**Kick-off: vacuum screw pickup nozzle**

A firm that rents automatic screwdriving machines to electronics assemblers needs a vacuum screw pickup nozzle to hang under the machine's driver. It picks up one screw, carries it to its hole and lets the driver's bit drive it. Hirers knock these heads into fixtures and change tips in a hurry.

- **Volume and cost:** 2,000 a year; works cost up to €60.
- **Screw:** thread-forming, 1.6 x 6, pan head 3.2 mm across, ISO 4757 H0 recess at any angle, 0.15 g. Tips for M2 will follow, so the head must pass 0.3 N m, at up to 1,000 rpm.
- **Holes:** at the bottom of recesses 4.5 mm wide and 14 mm deep. Some end in a head counterbore 3.5 mm wide and 2 mm deep.
- **Mounting:** a 6 mm plate with a 16.5 mm hole, standardised on an M16 x 1 mounting thread. The chuck's nose is 10 mm above the plate.
- **Chuck:** takes 4 mm winged (H4) bits and holds them lengthwise, with the bit's end 37.5 mm above the plate's underside.
- **Reach:** the tip must always be at least 110 mm below the plate's underside. Nothing, screw included, may hang lower than 155 mm.
- **Width:** from 25 mm below the plate downward, the head must pass a 16 mm gap.
- **Mass:** up to 150 g, bit included.
- **Air:** hose of 4 mm bore; vacuum from 20 kPa (small pumps) to 86 kPa (ejectors).
- **Loads:** 30 N upward on the tip, and a 30 N sideways knock there, with nothing bent.
- **Life:** one million screws between overhauls, indoors, with metal dust and alcohol wiping.
- **Service:** tips changed by hand on the machine; worn inner parts renewed at the rental depot.

We are a small turning shop. There is no budget for moulds or dies, and we can't make hardened bit points.

# The design

## What the screw and its hole demand

The recess is 4.5 mm wide, so the tip has to be a thin tube: 4.0 mm outside and 16.5 mm long for a depth of 14. A 4 mm bit can't enter it. The bit is therefore necked to 2.0 mm over its last 30 mm, in a tube bore of 2.8. That leaves π/4 × (2.8² − 2.0²) = 3.0 mm² for air, the narrowest point of the path.

The screw weighs 0.0015 N. On the 2.8 mm seat, 20 kPa holds it with 6.16 mm² × 0.02 MPa = 0.12 N. Holding is easy; sealing at any recess angle is the real task.

The chuck fixes the bit lengthwise, so something else must give way when the screw meets its hole.

## Main choices

| Question | Chosen | Alternative, and why it loses |
|---|---|---|
| What gives way? | Nozzle on a slider, 26 g | The whole head sliding on the bracket: about 110 g strikes each screw, and the hose moves too |
| | | A telescopic bit in a fixed tube: needs a sliding joint for 0.3 N m inside the bit |
| Where is the bit's point at rest? | 3.8 mm behind a seated head | Touching the head: a recess at the wrong angle stands on the point and leaks |
| How is air sealed at the turning bit? | Close bronze bush | A lip seal: every bit change pushes a cross point through the lip |
| Housing | Body and barrel | One piece: turning an 18.5 mm bar down to 14 over 85 mm makes 77 g of swarf |
| Where does the hose join? | Thick section under the bracket | On the barrel: a 1.4 mm wall holds under two turns of M5, and the fitting would foul the 16 mm gap |

The cost limit favours the plain bush and the two-piece housing. The barrel then starts as 14 mm bright bar whose outside is only polished.

## Seven millimetres of travel

The screw's crown seats on the edge of the 2.8 mm bore, inside a mouth of 3.3 x 0.3 mm. The head's underside then stands 0.88 mm below the tip.

The point reaches the crown after 3.8 mm and fills the recess after 4.9. For a 2 mm counterbore the tip rests on the rim while the screw goes on by 2.0 − 0.88 = 1.1 mm. That takes 6.0 of the 7.0 mm.

## Spring against vacuum

With a screw seated, vacuum pulls the 9.96 mm stem inward: 77.9 mm² × 0.086 MPa = 6.7 N. A preload below that would let the nozzle creep up.

The spring has 0.8 mm wire, 10 mm outside diameter and 20 active coils. Its rate is 70,000 × 0.8⁴ / (8 × 9.2³ × 20) = 0.23 N/mm. From 77 mm free to 41 fitted it gives 8.3 N, and 9.9 N at full travel.

The slider's flange stops on a step in the barrel. Its upper end stops on the body's chamber floor, so a 30 N push goes through body and collar into the plate, not through the barrel's thread. On the 5.6 to 6.2 mm contact ring, 30 N is 5.4 MPa.

## Guiding a long bit

The bush's bore is 4.03 mm on a 4.00 shank, guided over 10.4 mm. The leak gap is about π × 4 × 0.015 = 0.19 mm², and the stem's π × 10 × 0.02 = 0.63, against 3.0 in the tube.

With no help from the chuck, the play in the bore lets the point wander 0.015 + 0.03/10.4 × 126 = 0.38 mm, and the bush's own 0.04 mm of play in the body adds to that. The tube limits the neck to 0.40 off centre, and the recess catches the point within 0.42. That leaves 0.02 mm for the tolerances of bore, neck and recess, so a sure catch isn't shown. They must be added up before release; if they don't fit, the head needs a lower bearing, which would narrow the airway.

At 0.3 N m the neck carries 16 × 300 / (π × 2³) = 191 MPa of shear, low for tool steel at 58 HRC. The PH0 point is the weaker place.

## Hanging on the bracket

A 16.3 mm neck passes the hole with 0.2 of play, so the body can centre itself on the chucked bit before the nut is tightened. The collar lies below the plate and the nut above. At 5 N m the nut clamps with 5,000 / (0.2 × 16) = 1,560 N.

The collar's contact ring runs from 16.5 to 18.1 mm, so it stays shut up to 1,560 × (18.1² + 16.5²) / (8 × 18.1) / 132 = 49 N at the tip. The barrel's shoulder, at 3 N m and 1,250 N, stays shut up to 1,250 × (14² + 12.9²) / (8 × 14) / 114 = 35 N.

The tube's root carries the highest bending stress in a 30 N knock: 30 × 16.5 / 4.77 mm³ = 104 MPa, about half of what 303 bar yields at.

A barrel of 16 mm with the same bores would add 32 g and bring the head to 163 g. At 14 mm it meets the mass limit and clears the gap.

## Pieces, materials and processes

| Piece | Material | Process, and what it asks of the shape |
|---|---|---|
| Body | Stainless 303 | Turned from both ends, port milled, hexagon socket broached; needs a chamber behind the socket |
| Barrel | Stainless 303 | Bright bar, bored from both ends; bores step down to the guide |
| Slider | Stainless 420 | Turned, key milled, stem ground and hard chromed; needs a wheel run-out |
| Nozzle | Stainless 303 | Turned, drilled, knurled |
| Guide bush | Phosphor bronze | Turned; bore and outside in one chucking |
| Lock nut | Free-cutting steel 11SMnPb30, zinc plated | Turned from hexagon bar, so no flats are milled |
| Hose barb | Brass C360, nickel plated | Turned, hexagon milled |
| Spring | Stainless 304 | Coiled from wire, ends closed |
| Bit | Tool steel S2 | Bought, since we can't make hardened points |
| Three O-rings, washer, circlip | NBR, nylon, spring steel | Bought standard sizes |

There is no wiring. One 4 mm bore hose goes on the barb; valve, filter and vacuum switch stay on the machine.

## Assembly and depot work

1. Push the bush with its O-ring into the body and fit the circlip.
2. Screw in the barb with its washer and threadlocker.
3. Put the O-ring on the body's spigot.
4. Drop the slider into the barrel, screw in the nozzle with its O-ring, and add the spring.
5. Push the barrel on and turn the knurl until the slider's hexagon drops into its socket. The thread starts only 8.5 mm before home, after the hexagon has entered, so it can't force a missed key. Tighten to 3 N m in a collet, with low-strength threadlocker.
6. Tighten the nozzle, run on the nut and pass the bit through from above.

The hexagon also holds the slider while a hirer changes the nozzle by hand. For slider and spring, the nozzle comes off first, while the hexagon still holds the slider; then a strap wrench removes the barrel. The bush comes out from above once the circlip is off.

## Check against the brief

- **Cost, €60:** not costed. The bright-bar barrel, plain bush, hexagon-bar nut and bought bit serve it, and no piece needs a mould or die of ours. The works cost at 2,000 a year must be worked out before release.
- **Holding at 20 kPa:** met by calculation, 0.12 N or about 80 times the screw's weight.
- **Vacuum of 86 kPa:** met, 8.3 N of spring against 6.7 N.
- **0.3 N m:** met in the neck; the PH0 point is to be tested.
- **1,000 rpm:** to be tested; the bush rubs at 0.21 m/s.
- **Recess and counterbore:** met, 4.0 mm tube, 16.5 long; 6.0 of 7.0 mm travel used.
- **Plate and chuck:** met; the body rises 6 mm above the plate, under the 10 allowed.
- **Reach:** met, 132 mm at rest and 125 pushed in; the screw ends at 139.
- **16 mm gap:** met, 14 mm from 18 mm below the plate.
- **Mass:** met. The pieces add up to about 131 g; the 120 g in the specification is an estimate.
- **30 N upward:** met for a push on the tip's rim, 5.4 MPa at the stop and 7.5 on the rim. A flat fixture meets the bit's point after 4.6 mm of travel, and the point then takes the push; that is to be tested.
- **30 N sideways:** met by calculation in the tube, 104 MPa; the nozzle's register, which bears on a ring only 0.23 mm wide, is open. It stays shut only above 30 × 29.5 / 1.75 = 505 N of clamping, or 0.7 N m, which fingers may not give. It must be made deeper than its 1.2 mm, so that its side takes the knock, and then be tested.
- **One million screws:** to be tested, above all the stem, bush and spring.
- **Tip change by hand:** met, by a 10 mm knurl while the hexagon holds the slider.
- **Recess at any angle:** met for the seal, since the point rests 3.8 mm behind the seated head; the catch off centre waits for the tolerance sum.
- **Hose of 4 mm bore:** met, on two ridges of 4.8 mm.
- **Renewal at the depot:** met; the circlip frees the bush, and the barrel frees slider and spring.
- **Dust and alcohol:** to be tested; no wiper keeps dust off the stem.

Trade-offs I accept:

- The bush and stem seal by metal gaps and leak a little, so the vacuum switch must be set for that.
- The barrel has no spanner flats.
- Shims between collar and plate set the depth, but each millimetre of them uses a millimetre of travel.
- Even in a deeper register, a hard knock can rock the hand-tightened nozzle a little, so hirers should check that it is tight.

design.py (build123d, millimetres) builds the pieces and their assembly, and ends with product, the parts list, where each made piece names the folder of its shop programs. Its other words: bodies: what moves as one, the first standing still; joins: how the copies of a body hold; joints: a tree, each at 0 in the pose drawn; loose: taken away before the rest moves; flexible: thin and springy; stops: copies that meet at the end of a range; springs: their two ends; order: each copy with the way it comes from, and how far; show: about six seconds of the product at work; stands: false if it is held, hung or bolted down; mounted: what a wall, door or bench holds; comes_out: pulls right out; prop: only held or worked on; hosted: borne by the machine named in part_of; part_of: the larger machine; yearly: how many are made in a year; spec: the ratings, loads, sizes and flows of such a product; tools: tool points with their payload.

FILE: design.py
"""Vacuum screw pickup nozzle for an automatic screwdriving machine.

The body hangs in a bracket under the driver, whose chuck holds and turns the bit. Air drawn from the barb
rises round the bit and holds a screw in the nozzle's seat, well ahead of the bit's point. When the screw meets
its hole, the nozzle gives way against a spring, and the turning bit finds the recess and drives the screw home.
"""

import math

from build123d import *


EDGE = 0.2  # broken edges
LEAD_IN = 0.3  # chamfer of bores and of the ends that enter them
PLAY = 0.04  # of running fits, taken off the shaft
STROKE = 7.0  # of the nozzle
VACUUM_BAR = 0.86  # the most that an ejector draws
DRILL_POINT = 140
RELIEF_WIDTH, THREAD_CHAMFER = 1.3, 0.5  # of the inner run-outs and thread starts

# O-rings, squeezed by a fifth
CORD, SQUEEZED_CORD = 1.0, 0.8
BUSH_RING_D, BARREL_RING_D = 10.0, 10.5
RING_GROOVE_WIDTH = 1.3
RING_LEAD, RING_LEAD_ANGLE = 0.7, 20  # the mouth of a bore that takes one
RING_FLARE = 2 * RING_LEAD * math.tan(math.radians(RING_LEAD_ANGLE))

# Body. Depths count down from its top face.
# Its neck passes a hole of 16.5 in the machine's bracket, where it centres itself on the bit; the nut clamps that plate on the collar.
BRACKET_THICKNESS = 6.0
MOUNT_D, MOUNT_PITCH = 16.0, 1.0  # M16 x 1, for the lock nut
MOUNT_CHAMFER = 0.7
MOUNT_RELIEF_D, MOUNT_RELIEF_WIDTH = 14.6, 0.9
MOUNT_ROOT_D, MOUNT_ROOT_WIDTH, THREAD_ANGLE = 14.75, 0.12, 60
BARE_TURNS = 2.75  # these stand above the nut and are drawn; the thread is cut on to the relief, but drawn plain there
NECK_D, NECK_DEPTH = 16.3, 6.9
UNDERCUT_D, UNDERCUT_WIDTH = 15.9, 0.5  # at the neck's foot, so that the bracket lies flat on the collar
COLLAR_D, COLLAR_DEPTH, COLLAR_WIDTH = 18.5, 12.0, 2.5
CHEST_D, CHEST_END = 16.0, 29.0  # the section that carries the port
BARREL_D = 14.0
BARREL_START = CHEST_END + (CHEST_D - BARREL_D) / 2
PORT_DEPTH = 24.0
PORT_D, PORT_PITCH = 5.0, 0.8  # M5, the usual port of small air fittings
SPOT_FACE_D, SPOT_FACE_X = 8.5, 7.1
THROAT_D = 5.2  # narrow at the port, which leaves 4.5 of wall for its thread
SEAT_D, SEAT_DEPTH = 12.0, 10.0  # H7, for the guide bush
SEAT_CONE = 0.5  # its floor stops the bush
POCKET_D, POCKET_DEPTH = SEAT_D - 2 * SEAT_CONE, 19.0  # under the seat, takes the bush's sleeve
CLIP_GROOVE_D, CLIP_GROOVE_WIDTH, CLIP_GROOVE_DEPTH = 12.5, 1.1, 1.8  # DIN 472, size 12; its lower edge is eased for the O-ring

# The body's spigot, onto which the barrel screws. Lengths count from the shoulder.
# The thread draws the barrel on for the last 8.5 only. The slider's key enters 10.2 before home, so the thread can't force it.
JOINT_D, JOINT_PITCH, JOINT_THREAD_END = 12.0, 0.75, 12.0  # M12 x 0.75, ten turns
JOINT_RELIEF_D = 11.0
NOSE_D, JOINT_LENGTH = JOINT_D - 2 * THREAD_CHAMFER, 18.0  # a plain nose, which leads the barrel on and seats the spring
PILOT_D, PILOT_LENGTH = 12.4, 3.2  # centres the barrel
PILOT_GROOVE_D, PILOT_GROOVE_DEPTH = PILOT_D - 2 * SQUEEZED_CORD, 1.0
BODY_LENGTH = BARREL_START + JOINT_LENGTH
SOCKET_FLATS, SOCKET_LENGTH, SOCKET_D = 7.0, 7.0, 7.2  # hexagon that keeps the slider from turning, and the broach's pilot hole
CHAMBER_D, SOCKET_DEPTH = 8.4, 19.0  # behind it, clears broach and key; its floor is the slider's inner stop

# Barrel. Depths count down from its top face.
BARREL_LENGTH = 85.0
PILOT_BORE_DEPTH, BARREL_THREAD_DEPTH = 3.5, JOINT_THREAD_END + 2 * JOINT_PITCH
BORE_D, BORE_DEPTH = 11.2, 62.0  # its floor is the slider's outer stop
GUIDE_D = 10.0  # H7, guides and seals the slider
MOUTH_D, MOUTH_LENGTH = 10.5, 7.0  # lets the knurl enter
OUTER_STOP, FOOT = BARREL_START + BORE_DEPTH, BARREL_START + BARREL_LENGTH  # below the body's top face

# Lock nut, for a 22 mm spanner; 5 N m clamp the bracket with 1.6 kN
NUT_FLATS, NUT_HEIGHT = 22.0, 3.0
NUT_DEPTH = COLLAR_DEPTH - BRACKET_THICKNESS - NUT_HEIGHT
NUT_CORNER_D = 25.0
NUT_FACE_D, NUT_CHAMFER_ANGLE = 23.8, 30
NUT_TURN = 23  # where the nut stands on its thread, in degrees

# Hose barb for a hose of 4 mm bore, for a 7 mm spanner. Heights count from the face that bears on the washer.
BARB_FLATS, BARB_CORNER_D, BARB_HEX_HEIGHT = 7.0, 7.8, 2.2
BARB_CROWN = (BARB_CORNER_D - BARB_FLATS) / 2 * math.tan(math.radians(NUT_CHAMFER_ANGLE))  # chamfer of the hexagon's corners
BARB_NECK_D, BARB_NECK_LENGTH = 3.6, 1.8
RIDGE_D, RIDGE_PITCH, RIDGE_LAND, RIDGES = 4.8, 2.75, 0.3, 2
RIDGE_GAP = 0.6  # plain length behind a ridge
RIDGE_ROOT_D = BARB_NECK_D + (RIDGE_D - BARB_NECK_D) * RIDGE_GAP / (RIDGE_PITCH - RIDGE_LAND)
BARB_LENGTH = BARB_HEX_HEIGHT + BARB_NECK_LENGTH + RIDGES * RIDGE_PITCH
BARB_BORE_D = 2.5
WASHER_BORE_D, WASHER_D, WASHER_THICKNESS = 5.2, 7.4, 1.0  # DIN 7603 A 5 x 7.5
STUB_LENGTH = WASHER_THICKNESS + SPOT_FACE_X - THROAT_D / 2  # engages the whole wall, 0.9 diameters, and stays 0.6 off the bit
STUB_RELIEF_D, STUB_RELIEF_WIDTH = 3.9, 0.9  # lies inside the washer

# Circlip DIN 472 - 12 x 1, as fitted
CLIP_THICKNESS, CLIP_BACK, CLIP_END, CLIP_GAP = 1.0, 1.7, 1.0, 2.0
CLIP_LUG_D, CLIP_EYE_D, CLIP_EYE_X, CLIP_EYE_Y = 3.0, 1.5, 2.4, 4.1

# Guide bush: bearing and gap seal of the bit, renewed by taking out the circlip
BUSH_LENGTH, BUSH_HEAD_LENGTH, SLEEVE_D = 11.0, 7.0, 6.5
BUSH_DEPTH = SEAT_DEPTH - BUSH_HEAD_LENGTH
BUSH_D, BUSH_BORE_D = SEAT_D - PLAY, 4.03  # reamed over size, since the bought shank is a full 4
BUSH_GROOVE_D, BUSH_GROOVE_DEPTH = SEAT_D - 2 * SQUEEZED_CORD, 4.0

# Slider. Depths count down, and heights up, from the underside of its flange.
CHROME = 0.01  # thickness of the hard chrome
STEM_D, STEM_SHOWING = GUIDE_D - PLAY - 2 * CHROME, 0.8
STEM_LENGTH = FOOT - OUTER_STOP + STEM_SHOWING
FLANGE_D, FLANGE_HEIGHT = 11.0, 3.0
STEM_RELIEF_D = 9.5  # run-out for the grinding wheel
TAIL_D, TAIL_HEIGHT = 7.8, OUTER_STOP - BODY_LENGTH + SOCKET_DEPTH - STROKE  # guides the spring
KEY_FLATS, KEY_LENGTH = SOCKET_FLATS - 0.15, SOCKET_DEPTH + 1.0  # holds the slider while a nozzle is screwed on or off
TAIL_NOSE_D, TAIL_NOSE_LENGTH = 6.6, 1.0  # enters the socket at any angle, and centres the key
AIRWAY_D = 5.0  # round the bit's shank
SLIDER_CORE_D, SLIDER_CORE_LENGTH, SLIDER_THREAD_LENGTH = 6.2, 45.0, 11.5  # from the stem's end

# Spring: 0.23 N/mm, 8.3 N fitted and 9.9 N pushed in, against 6.7 N that the full vacuum pulls on the stem
SPRING_WIRE, SPRING_D, SPRING_COILS, SPRING_FREE = 0.8, 10.0, 20, 77.0
SPRING_FOOT = OUTER_STOP - FLANGE_HEIGHT
SPRING_FITTED = SPRING_FOOT - BODY_LENGTH

# Nozzle. Depths count down from the top of its knurl.
NOZZLE_DEPTH = FOOT + STEM_SHOWING + SQUEEZED_CORD
KNURL_D, KNURL_LENGTH = 10.0, 8.0
KNURL_TEETH, KNURL_LEAD = 27, 54.0  # pressed diamond knurl DIN 82 RGE 1.0, at 30 degrees to the axis
KNURL_DEPTH, KNURL_ROOT, KNURL_FLANK = 0.3, 0.1, 60  # root width and flank angle, as measured along the axis
KNURL_STAGGER = 0.01  # the two hands are drawn so much above and below that depth, so that their roots cross cleanly
TUBE_D, TUBE_LENGTH = 4.0, 16.5
TUBE_START = KNURL_LENGTH + (KNURL_D - TUBE_D) / 2
NOZZLE_LENGTH = TUBE_START + TUBE_LENGTH
TUBE_BORE_D = 2.8
TIP_D, TIP_DEPTH = 3.3, 0.3  # takes the screw's head
REGISTER_D, REGISTER_DEPTH = 7.5, 1.2  # in the slider: centres the nozzle and stops it
REGISTER_HEIGHT = SQUEEZED_CORD + REGISTER_DEPTH
SPIGOT_D, SPIGOT_PITCH, SPIGOT_LENGTH = 7.0, 0.75, 9.0  # M7 x 0.75, one diameter engaged
SPIGOT_TOP = REGISTER_HEIGHT + SPIGOT_LENGTH
SPIGOT_RELIEF_D = 6.0
NOZZLE_BORE_D, NOZZLE_BORE_DEPTH = 4.5, 9.5  # clears bits with a neck of 20 or more through the whole stroke

# Bit, a bought wear part with a 4 mm winged shank (HIOS H4). Depths count down from the shank's end.
BIT_LENGTH = 165.0  # ends inside the tube
BIT_ABOVE, SHANK_D = 25.5, 4.0
SHANK_GROOVES = [(6.5, 3.2), (10.0, 3.5)]  # depth, root diameter
SHANK_GROOVE_R = 1.0
WING_DEPTH, WING_LENGTH, WING_THICKNESS = 13.3, 4.0, 1.5
WING_SPAN = 5.8
BLADE_D, BLADE_LENGTH, BLADE_TAPER = 2.0, 30.0, 2.0  # necked, so that air passes in the tube

# Its point, ISO 8764-1 PH0, with wings 0.29 thick at their start
POINT_D, POINT_ANGLE, POINT_TIP = 0.81, 26.5, 0.13
POINT_LENGTH = (BLADE_D - POINT_D) / 2 / math.tan(math.radians(POINT_ANGLE))
FLUTE_CORE_D, FLUTE_ROOT_WIDTH = 0.6, 0.31
FLUTE_ANGLE, FLUTE_ROOT_ANGLE, FLUTE_FLANK_ANGLE = 7, 138, 92
FLUTE_LENGTH, FLUTE_RUN_OUT = 2.0, 2.0

# The screw that is being carried: 1.6 x 6, thread-forming. The crown of its head shuts the tube's bore.
SCREW_D, SCREW_LENGTH, SCREW_HEAD_HEIGHT = 1.6, 6.0, 1.7
SCREW_CORE_D, SCREW_PITCH = 1.2, 0.6
SCREW_HEAD_D, CROWN_R = 3.2, 2.5  # diameter and crown of ISO 7045, on a taller side
RECESS_CORE_D, RECESS_ROOT_WIDTH, RECESS_DEPTH, RECESS_TIP = 0.61, 0.26, 0.85, 0.22  # ISO 4757 H0, with slots 0.32 wide
RECESS_D = POINT_D + 2 * RECESS_DEPTH * math.tan(math.radians(POINT_ANGLE))
RIM_DROP, SEAT_DROP, RECESS_DROP = (CROWN_R - math.sqrt(CROWN_R ** 2 - d ** 2 / 4) for d in (SCREW_HEAD_D, TUBE_BORE_D, RECESS_D))  # below the crown's top
SCREW_SEAT = NOZZLE_DEPTH + NOZZLE_LENGTH - TIP_DEPTH - (TIP_D - TUBE_BORE_D) / 2 / math.tan(math.radians(DRILL_POINT / 2))
SCREW_DEPTH = round(SCREW_SEAT - SEAT_DROP + SCREW_HEAD_HEIGHT, 2)

# The point rests 3.8 behind a seated head, so a screw seats at any angle and the spring cushions the pickup.
# It fills the recess once the nozzle has given way by 4.9; the rest of the stroke lets it follow the screw into a counterbore.
SET_BACK = SCREW_DEPTH - SCREW_HEAD_HEIGHT - (BIT_LENGTH - BIT_ABOVE)
ENGAGED = round(SET_BACK + RECESS_DROP + RECESS_DEPTH + POINT_TIP, 2)

TOP = SCREW_DEPTH + SCREW_LENGTH  # height of the body's top face

DOWN = (Align.CENTER, Align.CENTER, Align.MAX)
UP = (Align.CENTER, Align.CENTER, Align.MIN)


def rims(part, d, *heights):
    """The round edges of diameter d about the z axis, at these heights."""
    return [e for e in part.edges().filter_by(GeomType.CIRCLE) if abs(2 * e.radius - d) < 1e-3 and any(abs(e.arc_center.Z - z) < 1e-3 for z in heights)]


def half_section(*corners):
    """A sketch in the XZ plane from (diameter, height) corners, to be revolved about z."""
    with BuildSketch(Plane.XZ) as section:
        Polygon(*[(d / 2, z) for d, z in corners], align=None)
    return section.sketch


def ring_section(inner, outer, top, width):
    """The section of a ring groove that starts at the height top and goes down by width."""
    return half_section((inner, top), (outer, top), (outer, top - width), (inner, top - width))


def point_length(d, to_d=0.0):
    """How far a drill's cone runs on from the diameter d."""
    return (d - to_d) / 2 / math.tan(math.radians(DRILL_POINT / 2))


def flute(point_z, core_d, root_width):
    """One flute of a cross whose wings start at the height point_z: a blunt root between two flanks, which rises and runs out."""
    slope = math.tan(math.radians(FLUTE_ANGLE))
    root = Vector(root_width / 2 / math.tan(math.radians(FLUTE_ROOT_ANGLE / 2)), root_width / 2)
    flank = root + Vector(BLADE_D, 0).rotate(Axis.Z, FLUTE_FLANK_ANGLE / 2)
    stations = [(core_d / 2 + slope * z, z) for z in (-2 * RECESS_TIP, FLUTE_LENGTH)] + [(BLADE_D / 2 + 0.1, FLUTE_LENGTH + FLUTE_RUN_OUT)]
    with BuildPart() as cut:
        for r, z in stations:
            with BuildSketch(Plane((r, 0, point_z + z))):
                Polygon((0, 0), (root.X, -root.Y), (flank.X, -flank.Y), (flank.X, flank.Y), (root.X, root.Y), align=None)
        loft(ruled=True)
    return cut.part


def thread_groove(d, root_d, root_width, pitch, foot, top):
    """The groove of a right-hand thread between two heights, in half turns. It crosses the x axis at whole pitches."""
    rim_d = d + pitch / 10
    half = root_width / 2 + (rim_d - root_d) / 2 * math.tan(math.radians(THREAD_ANGLE / 2))
    with BuildPart() as groove:
        with BuildLine() as path:
            Helix(pitch, pitch / 2, d / 2)
        sweep(half_section((root_d, -root_width / 2), (rim_d, -half), (rim_d, half), (root_d, root_width / 2)), path.wire(), is_frenet=True)
    heights = [foot + k * pitch / 2 for k in range(math.ceil(2 * (top - foot) / pitch))]
    return [Pos(0, 0, z) * Rot(0, 0, 360 * z / pitch) * groove.part for z in heights]


def knurl_grooves(hand):
    """The knurl's grooves of one hand (1 right, -1 left), as a ring with twisted teeth inside."""
    root, rim, run_in = KNURL_D / 2 - KNURL_DEPTH - hand * KNURL_STAGGER, KNURL_D / 2 + 0.1, 0.5
    length, per_mm = KNURL_LENGTH + 2 * run_in, 360 / KNURL_LEAD
    half = KNURL_ROOT / 2 + (rim - root) * math.tan(math.radians(KNURL_FLANK))
    tooth = [(rim, -half), (root, -KNURL_ROOT / 2), (root, KNURL_ROOT / 2), (rim, half)]
    corners = [Vector(r, 0).rotate(Axis.Z, 360 * k / KNURL_TEETH + per_mm * (z + hand * run_in)) for k in range(KNURL_TEETH) for r, z in tooth]
    with BuildSketch(Plane.XY.offset(run_in)) as section:
        Circle(KNURL_D)
        Polygon(*corners, align=None, mode=Mode.SUBTRACT)
    return Solid.extrude_linear_with_rotation(section.face(), (0, 0, run_in), (0, 0, -length), hand * per_mm * length)


def make_body():
    collar_end, pilot_end, thread_end = COLLAR_DEPTH + COLLAR_WIDTH, BARREL_START + PILOT_LENGTH, BARREL_START + JOINT_THREAD_END
    clip_groove_end, socket_floor = CLIP_GROOVE_DEPTH + CLIP_GROOVE_WIDTH, BODY_LENGTH - SOCKET_DEPTH
    with BuildPart() as body:
        revolve(half_section(
            (0, 0), (MOUNT_D, 0), (MOUNT_D, -NECK_DEPTH), (NECK_D, -NECK_DEPTH), (NECK_D, -COLLAR_DEPTH),
            (COLLAR_D, -COLLAR_DEPTH), (COLLAR_D, -collar_end), (CHEST_D, -collar_end), (CHEST_D, -CHEST_END),
            (BARREL_D, -BARREL_START), (PILOT_D - PLAY, -BARREL_START), (PILOT_D - PLAY, -pilot_end),
            (JOINT_D, -pilot_end), (JOINT_D, THREAD_CHAMFER - thread_end), (NOSE_D, -thread_end), (NOSE_D, -BODY_LENGTH), (0, -BODY_LENGTH)), Axis.Z)
        revolve(ring_section(UNDERCUT_D, COLLAR_D, UNDERCUT_WIDTH - COLLAR_DEPTH, UNDERCUT_WIDTH), Axis.Z, mode=Mode.SUBTRACT)
        revolve(ring_section(MOUNT_RELIEF_D, NECK_D, MOUNT_RELIEF_WIDTH - NECK_DEPTH, MOUNT_RELIEF_WIDTH), Axis.Z, mode=Mode.SUBTRACT)
        revolve(ring_section(PILOT_GROOVE_D, PILOT_D, -BARREL_START - PILOT_GROOVE_DEPTH, RING_GROOVE_WIDTH), Axis.Z, mode=Mode.SUBTRACT)
        revolve(ring_section(JOINT_RELIEF_D, PILOT_D, -pilot_end, RELIEF_WIDTH), Axis.Z, mode=Mode.SUBTRACT)
        chamfer(rims(body, MOUNT_D, 0), MOUNT_CHAMFER)
        chamfer(rims(body, COLLAR_D, -COLLAR_DEPTH, -collar_end), EDGE)
        chamfer(rims(body, NOSE_D, -BODY_LENGTH), LEAD_IN)
        # bores, from the top down
        revolve(half_section(
            (0, 0), (SEAT_D + RING_FLARE, 0), (SEAT_D, -RING_LEAD), (SEAT_D, -CLIP_GROOVE_DEPTH), (CLIP_GROOVE_D, -CLIP_GROOVE_DEPTH),
            (CLIP_GROOVE_D, -clip_groove_end), (SEAT_D, -clip_groove_end - RING_LEAD), (SEAT_D, SEAT_CONE - SEAT_DEPTH),
            (POCKET_D, -SEAT_DEPTH), (POCKET_D, -POCKET_DEPTH), (THROAT_D, -POCKET_DEPTH - point_length(POCKET_D, THROAT_D)),
            (THROAT_D, -socket_floor), (CHAMBER_D, -socket_floor), (CHAMBER_D, SOCKET_LENGTH - BODY_LENGTH), (SOCKET_D, SOCKET_LENGTH - BODY_LENGTH),
            (SOCKET_D, THREAD_CHAMFER - BODY_LENGTH), (SOCKET_D + 2 * THREAD_CHAMFER, -BODY_LENGTH), (0, -BODY_LENGTH)), Axis.Z, mode=Mode.SUBTRACT)
        with BuildSketch(Plane.XY.offset(-BODY_LENGTH)):
            RegularPolygon(SOCKET_FLATS / 2, 6, major_radius=False)
        extrude(amount=SOCKET_LENGTH, mode=Mode.SUBTRACT)
        # port
        with Locations(Plane((SPOT_FACE_X, 0, -PORT_DEPTH), z_dir=(1, 0, 0))):
            Cylinder(SPOT_FACE_D / 2, CHEST_D, align=UP, mode=Mode.SUBTRACT)
            Cylinder(PORT_D / 2, SPOT_FACE_X, align=DOWN, mode=Mode.SUBTRACT)
        # the bare turns of the mounting thread
        for half_turn in thread_groove(MOUNT_D, MOUNT_ROOT_D, MOUNT_ROOT_WIDTH, MOUNT_PITCH, -BARE_TURNS * MOUNT_PITCH, 0):
            add(half_turn, mode=Mode.SUBTRACT)
    return body.part


def make_barrel():
    mouth = BARREL_LENGTH - MOUTH_LENGTH
    with BuildPart() as barrel:
        Cylinder(BARREL_D / 2, BARREL_LENGTH, align=DOWN)
        revolve(half_section(
            (0, 0), (PILOT_D + RING_FLARE, 0), (PILOT_D, -RING_LEAD), (PILOT_D, -PILOT_BORE_DEPTH), (JOINT_D, -PILOT_BORE_DEPTH),
            (JOINT_D, -BARREL_THREAD_DEPTH), (BORE_D, -BARREL_THREAD_DEPTH), (BORE_D, -BORE_DEPTH), (GUIDE_D, -BORE_DEPTH),
            (GUIDE_D, MOUTH_D - GUIDE_D - mouth), (MOUTH_D, -mouth), (MOUTH_D, -BARREL_LENGTH), (0, -BARREL_LENGTH)), Axis.Z, mode=Mode.SUBTRACT)
        chamfer(rims(barrel, BARREL_D, -BARREL_LENGTH) + rims(barrel, MOUTH_D, -BARREL_LENGTH), LEAD_IN)
    return barrel.part


def make_lock_nut():
    drop = (NUT_CORNER_D - NUT_FACE_D) / 2 * math.tan(math.radians(NUT_CHAMFER_ANGLE))
    with BuildPart() as nut:
        with BuildSketch():
            RegularPolygon(NUT_FLATS / 2, 6, major_radius=False)
        extrude(amount=NUT_HEIGHT)
        revolve(half_section(
            (MOUNT_D, 0), (NUT_FACE_D, 0), (NUT_CORNER_D, drop), (NUT_CORNER_D, NUT_HEIGHT - drop),
            (NUT_FACE_D, NUT_HEIGHT), (MOUNT_D, NUT_HEIGHT)), Axis.Z, mode=Mode.INTERSECT)
    return nut.part


def make_hose_barb():
    with BuildPart() as barb:
        with BuildSketch():
            RegularPolygon(BARB_FLATS / 2, 6, major_radius=False, rotation=30)
        extrude(amount=BARB_HEX_HEIGHT)
        revolve(half_section(
            (0, 0), (BARB_CORNER_D, 0), (BARB_CORNER_D, BARB_HEX_HEIGHT - BARB_CROWN), (BARB_FLATS, BARB_HEX_HEIGHT), (0, BARB_HEX_HEIGHT)), Axis.Z, mode=Mode.INTERSECT)
        Cylinder(BARB_NECK_D / 2, BARB_LENGTH, align=UP)
        for k in range(RIDGES):
            foot = BARB_HEX_HEIGHT + BARB_NECK_LENGTH + k * RIDGE_PITCH
            revolve(half_section((0, foot), (RIDGE_D, foot), (RIDGE_D, foot + RIDGE_LAND), (BARB_NECK_D, foot + RIDGE_PITCH), (0, foot + RIDGE_PITCH)), Axis.Z)
        with Locations((0, 0, BARB_LENGTH - RIDGE_PITCH)):
            Cylinder(RIDGE_ROOT_D / 2, RIDGE_GAP, align=DOWN)
        Cylinder(PORT_D / 2, STUB_LENGTH, align=DOWN)
        chamfer(rims(barb, PORT_D, -STUB_LENGTH), THREAD_CHAMFER)
        revolve(ring_section(STUB_RELIEF_D, PORT_D, 0, STUB_RELIEF_WIDTH), Axis.Z, mode=Mode.SUBTRACT)
        Hole(BARB_BORE_D / 2)
    return barb.part


def make_barb_washer():
    with BuildPart() as washer:
        Cylinder(WASHER_D / 2, WASHER_THICKNESS, align=UP)
        Hole(WASHER_BORE_D / 2)
    return washer.part


def make_circlip():
    outer = CLIP_GROOVE_D / 2
    with BuildPart() as clip:
        with BuildSketch():
            Circle(outer)
            with Locations((0, (CLIP_BACK - CLIP_END) / 2)):
                Circle(outer - (CLIP_BACK + CLIP_END) / 2, mode=Mode.SUBTRACT)
            with Locations((CLIP_EYE_X, CLIP_EYE_Y), (-CLIP_EYE_X, CLIP_EYE_Y)):
                Circle(CLIP_LUG_D / 2)
                Circle(CLIP_EYE_D / 2, mode=Mode.SUBTRACT)
            Circle(outer, mode=Mode.INTERSECT)
            Rectangle(CLIP_GAP, outer, align=(Align.CENTER, Align.MIN), mode=Mode.SUBTRACT)
        extrude(amount=CLIP_THICKNESS)
    return clip.part


def o_ring(bore_d):
    with BuildPart() as ring:
        Torus((bore_d + CORD) / 2, CORD / 2)
    return ring.part


def make_bush_ring():
    return o_ring(BUSH_RING_D)


def make_barrel_ring():
    return o_ring(BARREL_RING_D)


def make_nozzle_ring():
    return o_ring(REGISTER_D)


def make_guide_bush():
    with BuildPart() as bush:
        Cylinder(BUSH_D / 2, BUSH_HEAD_LENGTH, align=DOWN)
        Cylinder(SLEEVE_D / 2, BUSH_LENGTH, align=DOWN)
        Hole(BUSH_BORE_D / 2)
        revolve(ring_section(BUSH_GROOVE_D, SEAT_D, -BUSH_GROOVE_DEPTH, RING_GROOVE_WIDTH), Axis.Z, mode=Mode.SUBTRACT)
        chamfer(rims(bush, BUSH_D, -BUSH_HEAD_LENGTH), SEAT_CONE)
        chamfer(rims(bush, BUSH_D, 0) + rims(bush, SLEEVE_D, -BUSH_LENGTH) + rims(bush, BUSH_BORE_D, 0, -BUSH_LENGTH), LEAD_IN)
    return bush.part


def make_spring():
    with BuildPart() as spring:
        Cylinder(SPRING_D / 2, SPRING_FITTED, align=UP)
        Hole(SPRING_D / 2 - SPRING_WIRE)
    return spring.part


def make_slider():
    nose, end = TAIL_HEIGHT - TAIL_NOSE_LENGTH, -STEM_LENGTH
    with BuildPart() as slider:
        revolve(half_section(
            (0, TAIL_HEIGHT), (TAIL_NOSE_D, TAIL_HEIGHT), (TAIL_NOSE_D, nose), (TAIL_D, nose - (TAIL_D - TAIL_NOSE_D) / 2),
            (TAIL_D, FLANGE_HEIGHT), (FLANGE_D, FLANGE_HEIGHT), (FLANGE_D, 0), (STEM_D, 0), (STEM_D, end), (0, end)), Axis.Z)
        revolve(ring_section(STEM_RELIEF_D, GUIDE_D, 0, RELIEF_WIDTH), Axis.Z, mode=Mode.SUBTRACT)
        # bores, from the stem's end up
        revolve(half_section(
            (0, end), (REGISTER_D, end), (REGISTER_D, end + REGISTER_DEPTH), (SPIGOT_D, end + REGISTER_DEPTH),
            (SPIGOT_D, end + SLIDER_THREAD_LENGTH), (SLIDER_CORE_D, end + SLIDER_THREAD_LENGTH), (SLIDER_CORE_D, end + SLIDER_CORE_LENGTH),
            (AIRWAY_D, end + SLIDER_CORE_LENGTH + point_length(SLIDER_CORE_D, AIRWAY_D)), (AIRWAY_D, TAIL_HEIGHT), (0, TAIL_HEIGHT)), Axis.Z, mode=Mode.SUBTRACT)
        chamfer(rims(slider, AIRWAY_D, TAIL_HEIGHT) + rims(slider, STEM_D, end), LEAD_IN)
        chamfer(rims(slider, TAIL_NOSE_D, TAIL_HEIGHT) + rims(slider, FLANGE_D, FLANGE_HEIGHT) + rims(slider, REGISTER_D, end), EDGE)
        # the key's six flats
        with BuildSketch(Plane.XY.offset(TAIL_HEIGHT)):
            Circle(FLANGE_D / 2)
            RegularPolygon(KEY_FLATS / 2, 6, major_radius=False, mode=Mode.SUBTRACT)
        extrude(amount=-KEY_LENGTH, mode=Mode.SUBTRACT)
    return slider.part


def make_nozzle():
    tip = TIP_DEPTH - NOZZLE_LENGTH
    with BuildPart() as nozzle:
        revolve(half_section(
            (0, SPIGOT_TOP), (SPIGOT_D, SPIGOT_TOP), (SPIGOT_D, REGISTER_HEIGHT), (REGISTER_D - PLAY, REGISTER_HEIGHT), (REGISTER_D - PLAY, 0),
            (KNURL_D, 0), (KNURL_D, -KNURL_LENGTH), (TUBE_D, -TUBE_START), (TUBE_D, -NOZZLE_LENGTH), (0, -NOZZLE_LENGTH)), Axis.Z)
        revolve(ring_section(SPIGOT_RELIEF_D, REGISTER_D, REGISTER_HEIGHT + RELIEF_WIDTH, RELIEF_WIDTH), Axis.Z, mode=Mode.SUBTRACT)
        chamfer(rims(nozzle, KNURL_D, 0), EDGE)
        chamfer(rims(nozzle, SPIGOT_D, SPIGOT_TOP), THREAD_CHAMFER)
        revolve(half_section(
            (0, SPIGOT_TOP), (NOZZLE_BORE_D, SPIGOT_TOP), (NOZZLE_BORE_D, -NOZZLE_BORE_DEPTH),
            (TUBE_BORE_D, -NOZZLE_BORE_DEPTH - point_length(NOZZLE_BORE_D, TUBE_BORE_D)),
            (TUBE_BORE_D, tip + point_length(TIP_D, TUBE_BORE_D)), (TIP_D, tip), (TIP_D, -NOZZLE_LENGTH), (0, -NOZZLE_LENGTH)), Axis.Z, mode=Mode.SUBTRACT)
        chamfer(rims(nozzle, NOZZLE_BORE_D, SPIGOT_TOP), LEAD_IN)
        for hand in (1, -1):
            add(knurl_grooves(hand), mode=Mode.SUBTRACT)
    return nozzle.part


def make_bit():
    blade, point = BLADE_LENGTH - BIT_LENGTH, POINT_TIP - BIT_LENGTH
    wing_top, wing_end = WING_LENGTH / 2 - WING_DEPTH, -WING_LENGTH / 2 - WING_DEPTH
    with BuildPart() as bit:
        # the two pinched wings, each a lens
        with BuildSketch(Plane.XZ):
            with BuildLine():
                ThreePointArc((SHANK_D / 2, wing_top), (WING_SPAN / 2, -WING_DEPTH), (SHANK_D / 2, wing_end))
                Polyline((SHANK_D / 2, wing_end), (0, wing_end), (0, wing_top), (SHANK_D / 2, wing_top))
            make_face()
        revolve(axis=Axis.Z)
        with BuildSketch(Plane.XZ):
            with BuildLine():
                ThreePointArc((0, wing_top), (WING_THICKNESS / 2, -WING_DEPTH), (0, wing_end))
                mirror(about=Plane.YZ)
            make_face()
        extrude(amount=WING_SPAN, both=True, mode=Mode.INTERSECT)
        # shank, blade and point
        revolve(half_section(
            (0, 0), (SHANK_D, 0), (SHANK_D, blade + BLADE_TAPER), (BLADE_D, blade), (BLADE_D, point + POINT_LENGTH),
            (POINT_D, point), (0, -BIT_LENGTH)), Axis.Z)
        chamfer(rims(bit, SHANK_D, 0), LEAD_IN)
        for depth, root in SHANK_GROOVES:
            with Locations((0, 0, -depth)):
                Torus(root / 2 + SHANK_GROOVE_R, SHANK_GROOVE_R, mode=Mode.SUBTRACT)
        with PolarLocations(0, 4):
            add(flute(point, FLUTE_CORE_D, FLUTE_ROOT_WIDTH), mode=Mode.SUBTRACT)
    return bit.part


def make_screw():
    floor, rim = SCREW_HEAD_HEIGHT - RECESS_DROP - RECESS_DEPTH, SCREW_HEAD_HEIGHT - RIM_DROP
    with BuildPart() as recess:
        revolve(half_section((0, floor - RECESS_TIP), (POINT_D, floor), (BLADE_D, floor + POINT_LENGTH), (0, floor + POINT_LENGTH)), Axis.Z)
        with PolarLocations(0, 4):
            add(flute(floor, RECESS_CORE_D, RECESS_ROOT_WIDTH), mode=Mode.SUBTRACT)
    with BuildPart() as screw:
        Cylinder(SCREW_D / 2, SCREW_LENGTH, align=DOWN)
        chamfer(rims(screw, SCREW_D, -SCREW_LENGTH), LEAD_IN)
        for half_turn in thread_groove(SCREW_D, SCREW_CORE_D, SCREW_PITCH / 3, SCREW_PITCH, -SCREW_LENGTH - SCREW_PITCH / 4, -SCREW_PITCH):
            add(half_turn, mode=Mode.SUBTRACT)
        with BuildSketch(Plane.XZ):
            with BuildLine():
                Polyline((0, SCREW_HEAD_HEIGHT), (0, 0), (SCREW_HEAD_D / 2, 0), (SCREW_HEAD_D / 2, rim))
                RadiusArc((0, SCREW_HEAD_HEIGHT), (SCREW_HEAD_D / 2, rim), CROWN_R)
            make_face()
        revolve(axis=Axis.Z)
        add(recess.part, mode=Mode.SUBTRACT)
    return screw.part


def at_depth(depth):
    """A place on the centre line, so far below the body's top face."""
    return Location((0, 0, TOP - depth))


def at_port(x):
    """A place on the port's axis, with z pointing outward."""
    return Location((x, 0, TOP - PORT_DEPTH), (0, 90, 0))


if __name__ == "__main__":
    assembly = Compound(children=[
        at_depth(0) * make_body(),  # Body-1
        at_depth(NUT_DEPTH + NUT_HEIGHT) * Rot(0, 0, NUT_TURN) * make_lock_nut(),  # Lock nut-1
        at_port(SPOT_FACE_X) * make_barb_washer(),  # Barb washer-1
        at_port(SPOT_FACE_X + WASHER_THICKNESS) * make_hose_barb(),  # Hose barb-1
        at_depth(CLIP_GROOVE_DEPTH + CLIP_THICKNESS) * make_circlip(),  # Circlip-1
        at_depth(BUSH_DEPTH) * make_guide_bush(),  # Guide bush-1
        at_depth(BUSH_DEPTH + BUSH_GROOVE_DEPTH + RING_GROOVE_WIDTH / 2) * make_bush_ring(),  # Bush O-ring-1
        at_depth(BARREL_START + PILOT_GROOVE_DEPTH + RING_GROOVE_WIDTH / 2) * make_barrel_ring(),  # Barrel O-ring-1
        at_depth(BARREL_START) * make_barrel(),  # Barrel-1
        at_depth(SPRING_FOOT) * make_spring(),  # Spring-1
        at_depth(OUTER_STOP) * make_slider(),  # Slider-1
        at_depth(NOZZLE_DEPTH - SQUEEZED_CORD / 2) * make_nozzle_ring(),  # Nozzle O-ring-1
        at_depth(NOZZLE_DEPTH) * make_nozzle(),  # Nozzle-1
        at_depth(-BIT_ABOVE) * make_bit(),  # Bit-1
        at_depth(SCREW_DEPTH) * make_screw(),  # Screw-1
    ])

NUT_RANGE = [round(360 * mm / MOUNT_PITCH) for mm in (NUT_DEPTH + NUT_HEIGHT - NECK_DEPTH, NECK_DEPTH)]  # from the neck until it is off
TIP_Z = TOP - NOZZLE_DEPTH - NOZZLE_LENGTH

product = {
    "name": "Vacuum screw pickup nozzle",
    "yearly": 2000,
    "part_of": "screwdriving head of an automatic screwdriving machine",
    "stands": False,
    "mounted": ["Body-1"],
    "pieces": {
        "Body": {"folder": "body", "material": "stainless steel 303", "finish": "polished stainless steel", "threads": [
            {"male": True, "d": MOUNT_D, "pitch": MOUNT_PITCH, "from": [0, 0, 0], "to": [0, 0, MOUNT_RELIEF_WIDTH - NECK_DEPTH]},
            {"male": True, "d": JOINT_D, "pitch": JOINT_PITCH, "from": [0, 0, -BARREL_START - PILOT_LENGTH - RELIEF_WIDTH], "to": [0, 0, -BARREL_START - JOINT_THREAD_END]},
            {"male": False, "d": PORT_D, "pitch": PORT_PITCH, "from": [SPOT_FACE_X, 0, -PORT_DEPTH], "to": [THROAT_D / 2, 0, -PORT_DEPTH]}]},
        "Barrel": {"folder": "barrel", "material": "stainless steel 303", "finish": "polished stainless steel", "threads": [
            {"male": False, "d": JOINT_D, "pitch": JOINT_PITCH, "from": [0, 0, -PILOT_BORE_DEPTH], "to": [0, 0, -BARREL_THREAD_DEPTH]}]},
        "Lock nut": {"folder": "lock_nut", "material": "free-cutting steel 11SMnPb30", "finish": "zinc steel", "threads": [
            {"male": False, "d": MOUNT_D, "pitch": MOUNT_PITCH, "from": [0, 0, 0], "to": [0, 0, NUT_HEIGHT]}]},
        "Hose barb": {"folder": "hose_barb", "material": "brass C360", "finish": "nickel", "threads": [
            {"male": True, "d": PORT_D, "pitch": PORT_PITCH, "from": [0, 0, -STUB_RELIEF_WIDTH], "to": [0, 0, -STUB_LENGTH]}]},
        "Guide bush": {"folder": "guide_bush", "material": "phosphor bronze", "finish": "bronze"},
        "Spring": {"folder": "spring", "material": "stainless steel 304", "finish": "stainless steel"},
        "Slider": {"folder": "slider", "material": "stainless steel 420", "finish": "chrome", "threads": [
            {"male": False, "d": SPIGOT_D, "pitch": SPIGOT_PITCH, "from": [0, 0, REGISTER_DEPTH - STEM_LENGTH], "to": [0, 0, SLIDER_THREAD_LENGTH - STEM_LENGTH]}]},
        "Nozzle": {"folder": "nozzle", "material": "stainless steel 303", "finish": "polished stainless steel", "threads": [
            {"male": True, "d": SPIGOT_D, "pitch": SPIGOT_PITCH, "from": [0, 0, REGISTER_HEIGHT + RELIEF_WIDTH], "to": [0, 0, SPIGOT_TOP]}]},
        "Bit": {"bought": f"screwdriver bit PH0, 4 mm winged shank (HIOS H4), {BIT_LENGTH:g} long, neck {BLADE_D:g} x {BLADE_LENGTH:g}, hardened and tempered to 58 HRC",
                "material": "tool steel S2", "finish": "steel", "grams": 14},
        "Barb washer": {"bought": "sealing washer DIN 7603 A 5 x 7.5 x 1, nylon", "material": "PA6", "finish": "black plastic", "grams": 0.025},
        "Circlip": {"bought": "internal circlip DIN 472 12 x 1", "material": "spring steel", "finish": "blackened steel", "grams": 0.4, "flexible": True},
        "Bush O-ring": {"bought": f"ORING {BUSH_RING_D:g}x{CORD:g}", "material": "rubber NBR", "finish": "black rubber"},
        "Barrel O-ring": {"bought": f"ORING {BARREL_RING_D:g}x{CORD:g}", "material": "rubber NBR", "finish": "black rubber"},
        "Nozzle O-ring": {"bought": f"ORING {REGISTER_D:g}x{CORD:g}", "material": "rubber NBR", "finish": "black rubber"},
        "Screw": {"bought": "thread-forming pan head screw 1.6 x 6, cross recess H0", "material": "steel", "finish": "blackened steel", "grams": 0.15, "prop": True},
    },
    "bodies": {
        "housing": ["Body-1", "Barb washer-1", "Hose barb-1", "Circlip-1", "Guide bush-1", "Bush O-ring-1", "Barrel O-ring-1", "Barrel-1", "Spring-1"],
        "nut": ["Lock nut-1"],
        "bit": ["Bit-1"],
        "nozzle": ["Slider-1", "Nozzle O-ring-1", "Nozzle-1"],
        "screw": ["Screw-1"],
    },
    # The nozzle is changed by hand: it is screwed against a shoulder, and its O-ring keeps it from shaking loose.
    "joins": [
        ["Hose barb-1", "Body-1", "glue"],  # screwed in at 1 N m with medium threadlocker
        ["Barrel-1", "Body-1", "glue"],  # screwed home at 3 N m in a collet, with low-strength threadlocker; a strap wrench undoes it
    ],
    "joints": [
        # Shims between collar and bracket set the depth against the bit; the nut takes them up and clamps the stack
        {"name": "mounting depth", "type": "screw", "on": "housing", "moves": "nut", "at": [0, 0, TOP - NUT_DEPTH], "axis": [0, 0, 1],
         "pitch": MOUNT_PITCH, "range": NUT_RANGE, "comes_out": True},
        # The bit runs in the bush; it hangs by its groove in the driver's chuck, whose spindle turns it and takes its thrust
        {"name": "bit", "type": "hinge", "on": "housing", "moves": "bit", "at": [0, 0, TOP - BUSH_DEPTH - BUSH_LENGTH / 2], "axis": [0, 0, -1], "hosted": True},
        {"name": "nozzle", "type": "slide", "on": "housing", "moves": "nozzle", "at": [0, 0, TOP - OUTER_STOP], "axis": [0, 0, 1], "range": [0, STROKE]},
        # The vacuum keeps the screw in the nozzle's seat, where the bit turns it; it is free once that is off
        {"name": "release", "type": "turn-slide", "on": "nozzle", "moves": "screw", "at": [0, 0, TIP_Z], "axis": [0, 0, -1], "range": [0, SCREW_LENGTH], "loose": True},
    ],
    "stops": [
        {"joint": "nozzle", "at": 0, "between": ["Slider-1", "Barrel-1"]},
        {"joint": "nozzle", "at": STROKE, "between": ["Slider-1", "Body-1"]},
    ],
    "springs": [{"copy": "Spring-1", "from": ["housing", [0, 0, TOP - BODY_LENGTH]], "to": ["nozzle", [0, 0, TOP - SPRING_FOOT]]}],
    "tools": [{"on": "Nozzle-1", "at": [0, 0, TIP_Z], "payload_kg": 0.00015}],
    "order": [
        {"put": ["Body-1"]},
        {"group": "guide", "steps": [{"put": ["Guide bush-1"]}, {"put": ["Bush O-ring-1"], "from": [0, 0, 1], "travel": 10}]},
        {"put": ["@guide"], "from": [0, 0, 1], "travel": 28},
        {"put": ["Circlip-1"], "from": [0, 0, 1], "travel": 42},
        {"group": "fitting", "steps": [{"put": ["Hose barb-1"]}, {"put": ["Barb washer-1"], "from": [-1, 0, 0], "travel": 8}]},
        {"put": ["@fitting"], "from": [1, 0, 0], "travel": 16},
        {"put": ["Barrel O-ring-1"], "from": [0, 0, -1], "travel": 20},
        {"group": "tip", "steps": [{"put": ["Nozzle-1"]}, {"put": ["Nozzle O-ring-1"], "from": [0, 0, 1], "travel": 14}]},
        {"group": "slide", "steps": [
            {"put": ["Barrel-1"]}, {"put": ["Slider-1"], "from": [0, 0, 1], "travel": 90}, {"put": ["@tip"], "from": [0, 0, -1], "travel": 16},
            {"put": ["Spring-1"], "from": [0, 0, 1], "travel": 140}]},
        # Push the barrel on and turn the knurl until the key drops in. Only then can the barrel's thread start. Tighten the nozzle last.
        {"put": ["@slide"], "from": [0, 0, -1], "travel": 162},
        {"put": ["Lock nut-1"], "from": [0, 0, 1], "travel": 12},
        {"put": ["Bit-1"], "from": [0, 0, 1], "travel": 188},
        {"put": ["Screw-1"], "from": [0, 0, -1], "travel": 194},
    ],
    "show": [
        {"move": {"mounting depth": 720}, "seconds": 0.6},  # the nut is eased for a shim
        {"move": {"mounting depth": 0}, "seconds": 0.6},
        {"move": {"bit": 360, "nozzle": round(SET_BACK, 1)}, "seconds": 1.2},  # the screw meets its hole, and the nozzle gives way
        {"move": {"bit": 450, "release.turn": 90, "nozzle": ENGAGED}, "seconds": 0.4},  # the bit drops into the recess
        {"move": {"bit": 1530, "release.turn": 1170, "nozzle": STROKE, "release.slide": round(STROKE - ENGAGED, 2)}, "seconds": 1.8, "steady": True},  # and drives the screw home
        {"move": {"nozzle": 0, "release.slide": SCREW_LENGTH}, "seconds": 1},  # the screw stays behind, the spring resets the nozzle
        {"move": {"release.slide": 0}, "seconds": 0.5},  # the next screw is sucked up
    ],
    "spec": {
        "grams": 120,
        "size": [None, None, 176],
        "mates": [["Body-1", "M16x1"]],
        # Air runs from the tip to the barb until a screw shuts the seat. The top is no port: the bush closes it round the bit.
        # Hose, filter, valve, vacuum switch and stop circuit belong to the host machine; there is no wiring.
        "flows": [{"of": "air", "bar": -VACUUM_BAR, "in": [0, (BLADE_D + TUBE_BORE_D) / 4, TIP_Z + 2],
                   "out": [SPOT_FACE_X + BARB_LENGTH, 0, TOP - PORT_DEPTH], "open": {"release.slide": SCREW_LENGTH}, "shut": {"release.slide": 0}, "bore": 1.5}],
        # The torque is the most that the head passes on, for an M2 screw in a nozzle of its size; the 1.6 screw takes half of it.
        "loads": [{"joint": "bit", "newton_metres": 0.3}, {"on": "Nozzle-1", "newtons": 30, "way": [0, 0, 1], "at": [0, 0, TIP_Z]}],
    },
}
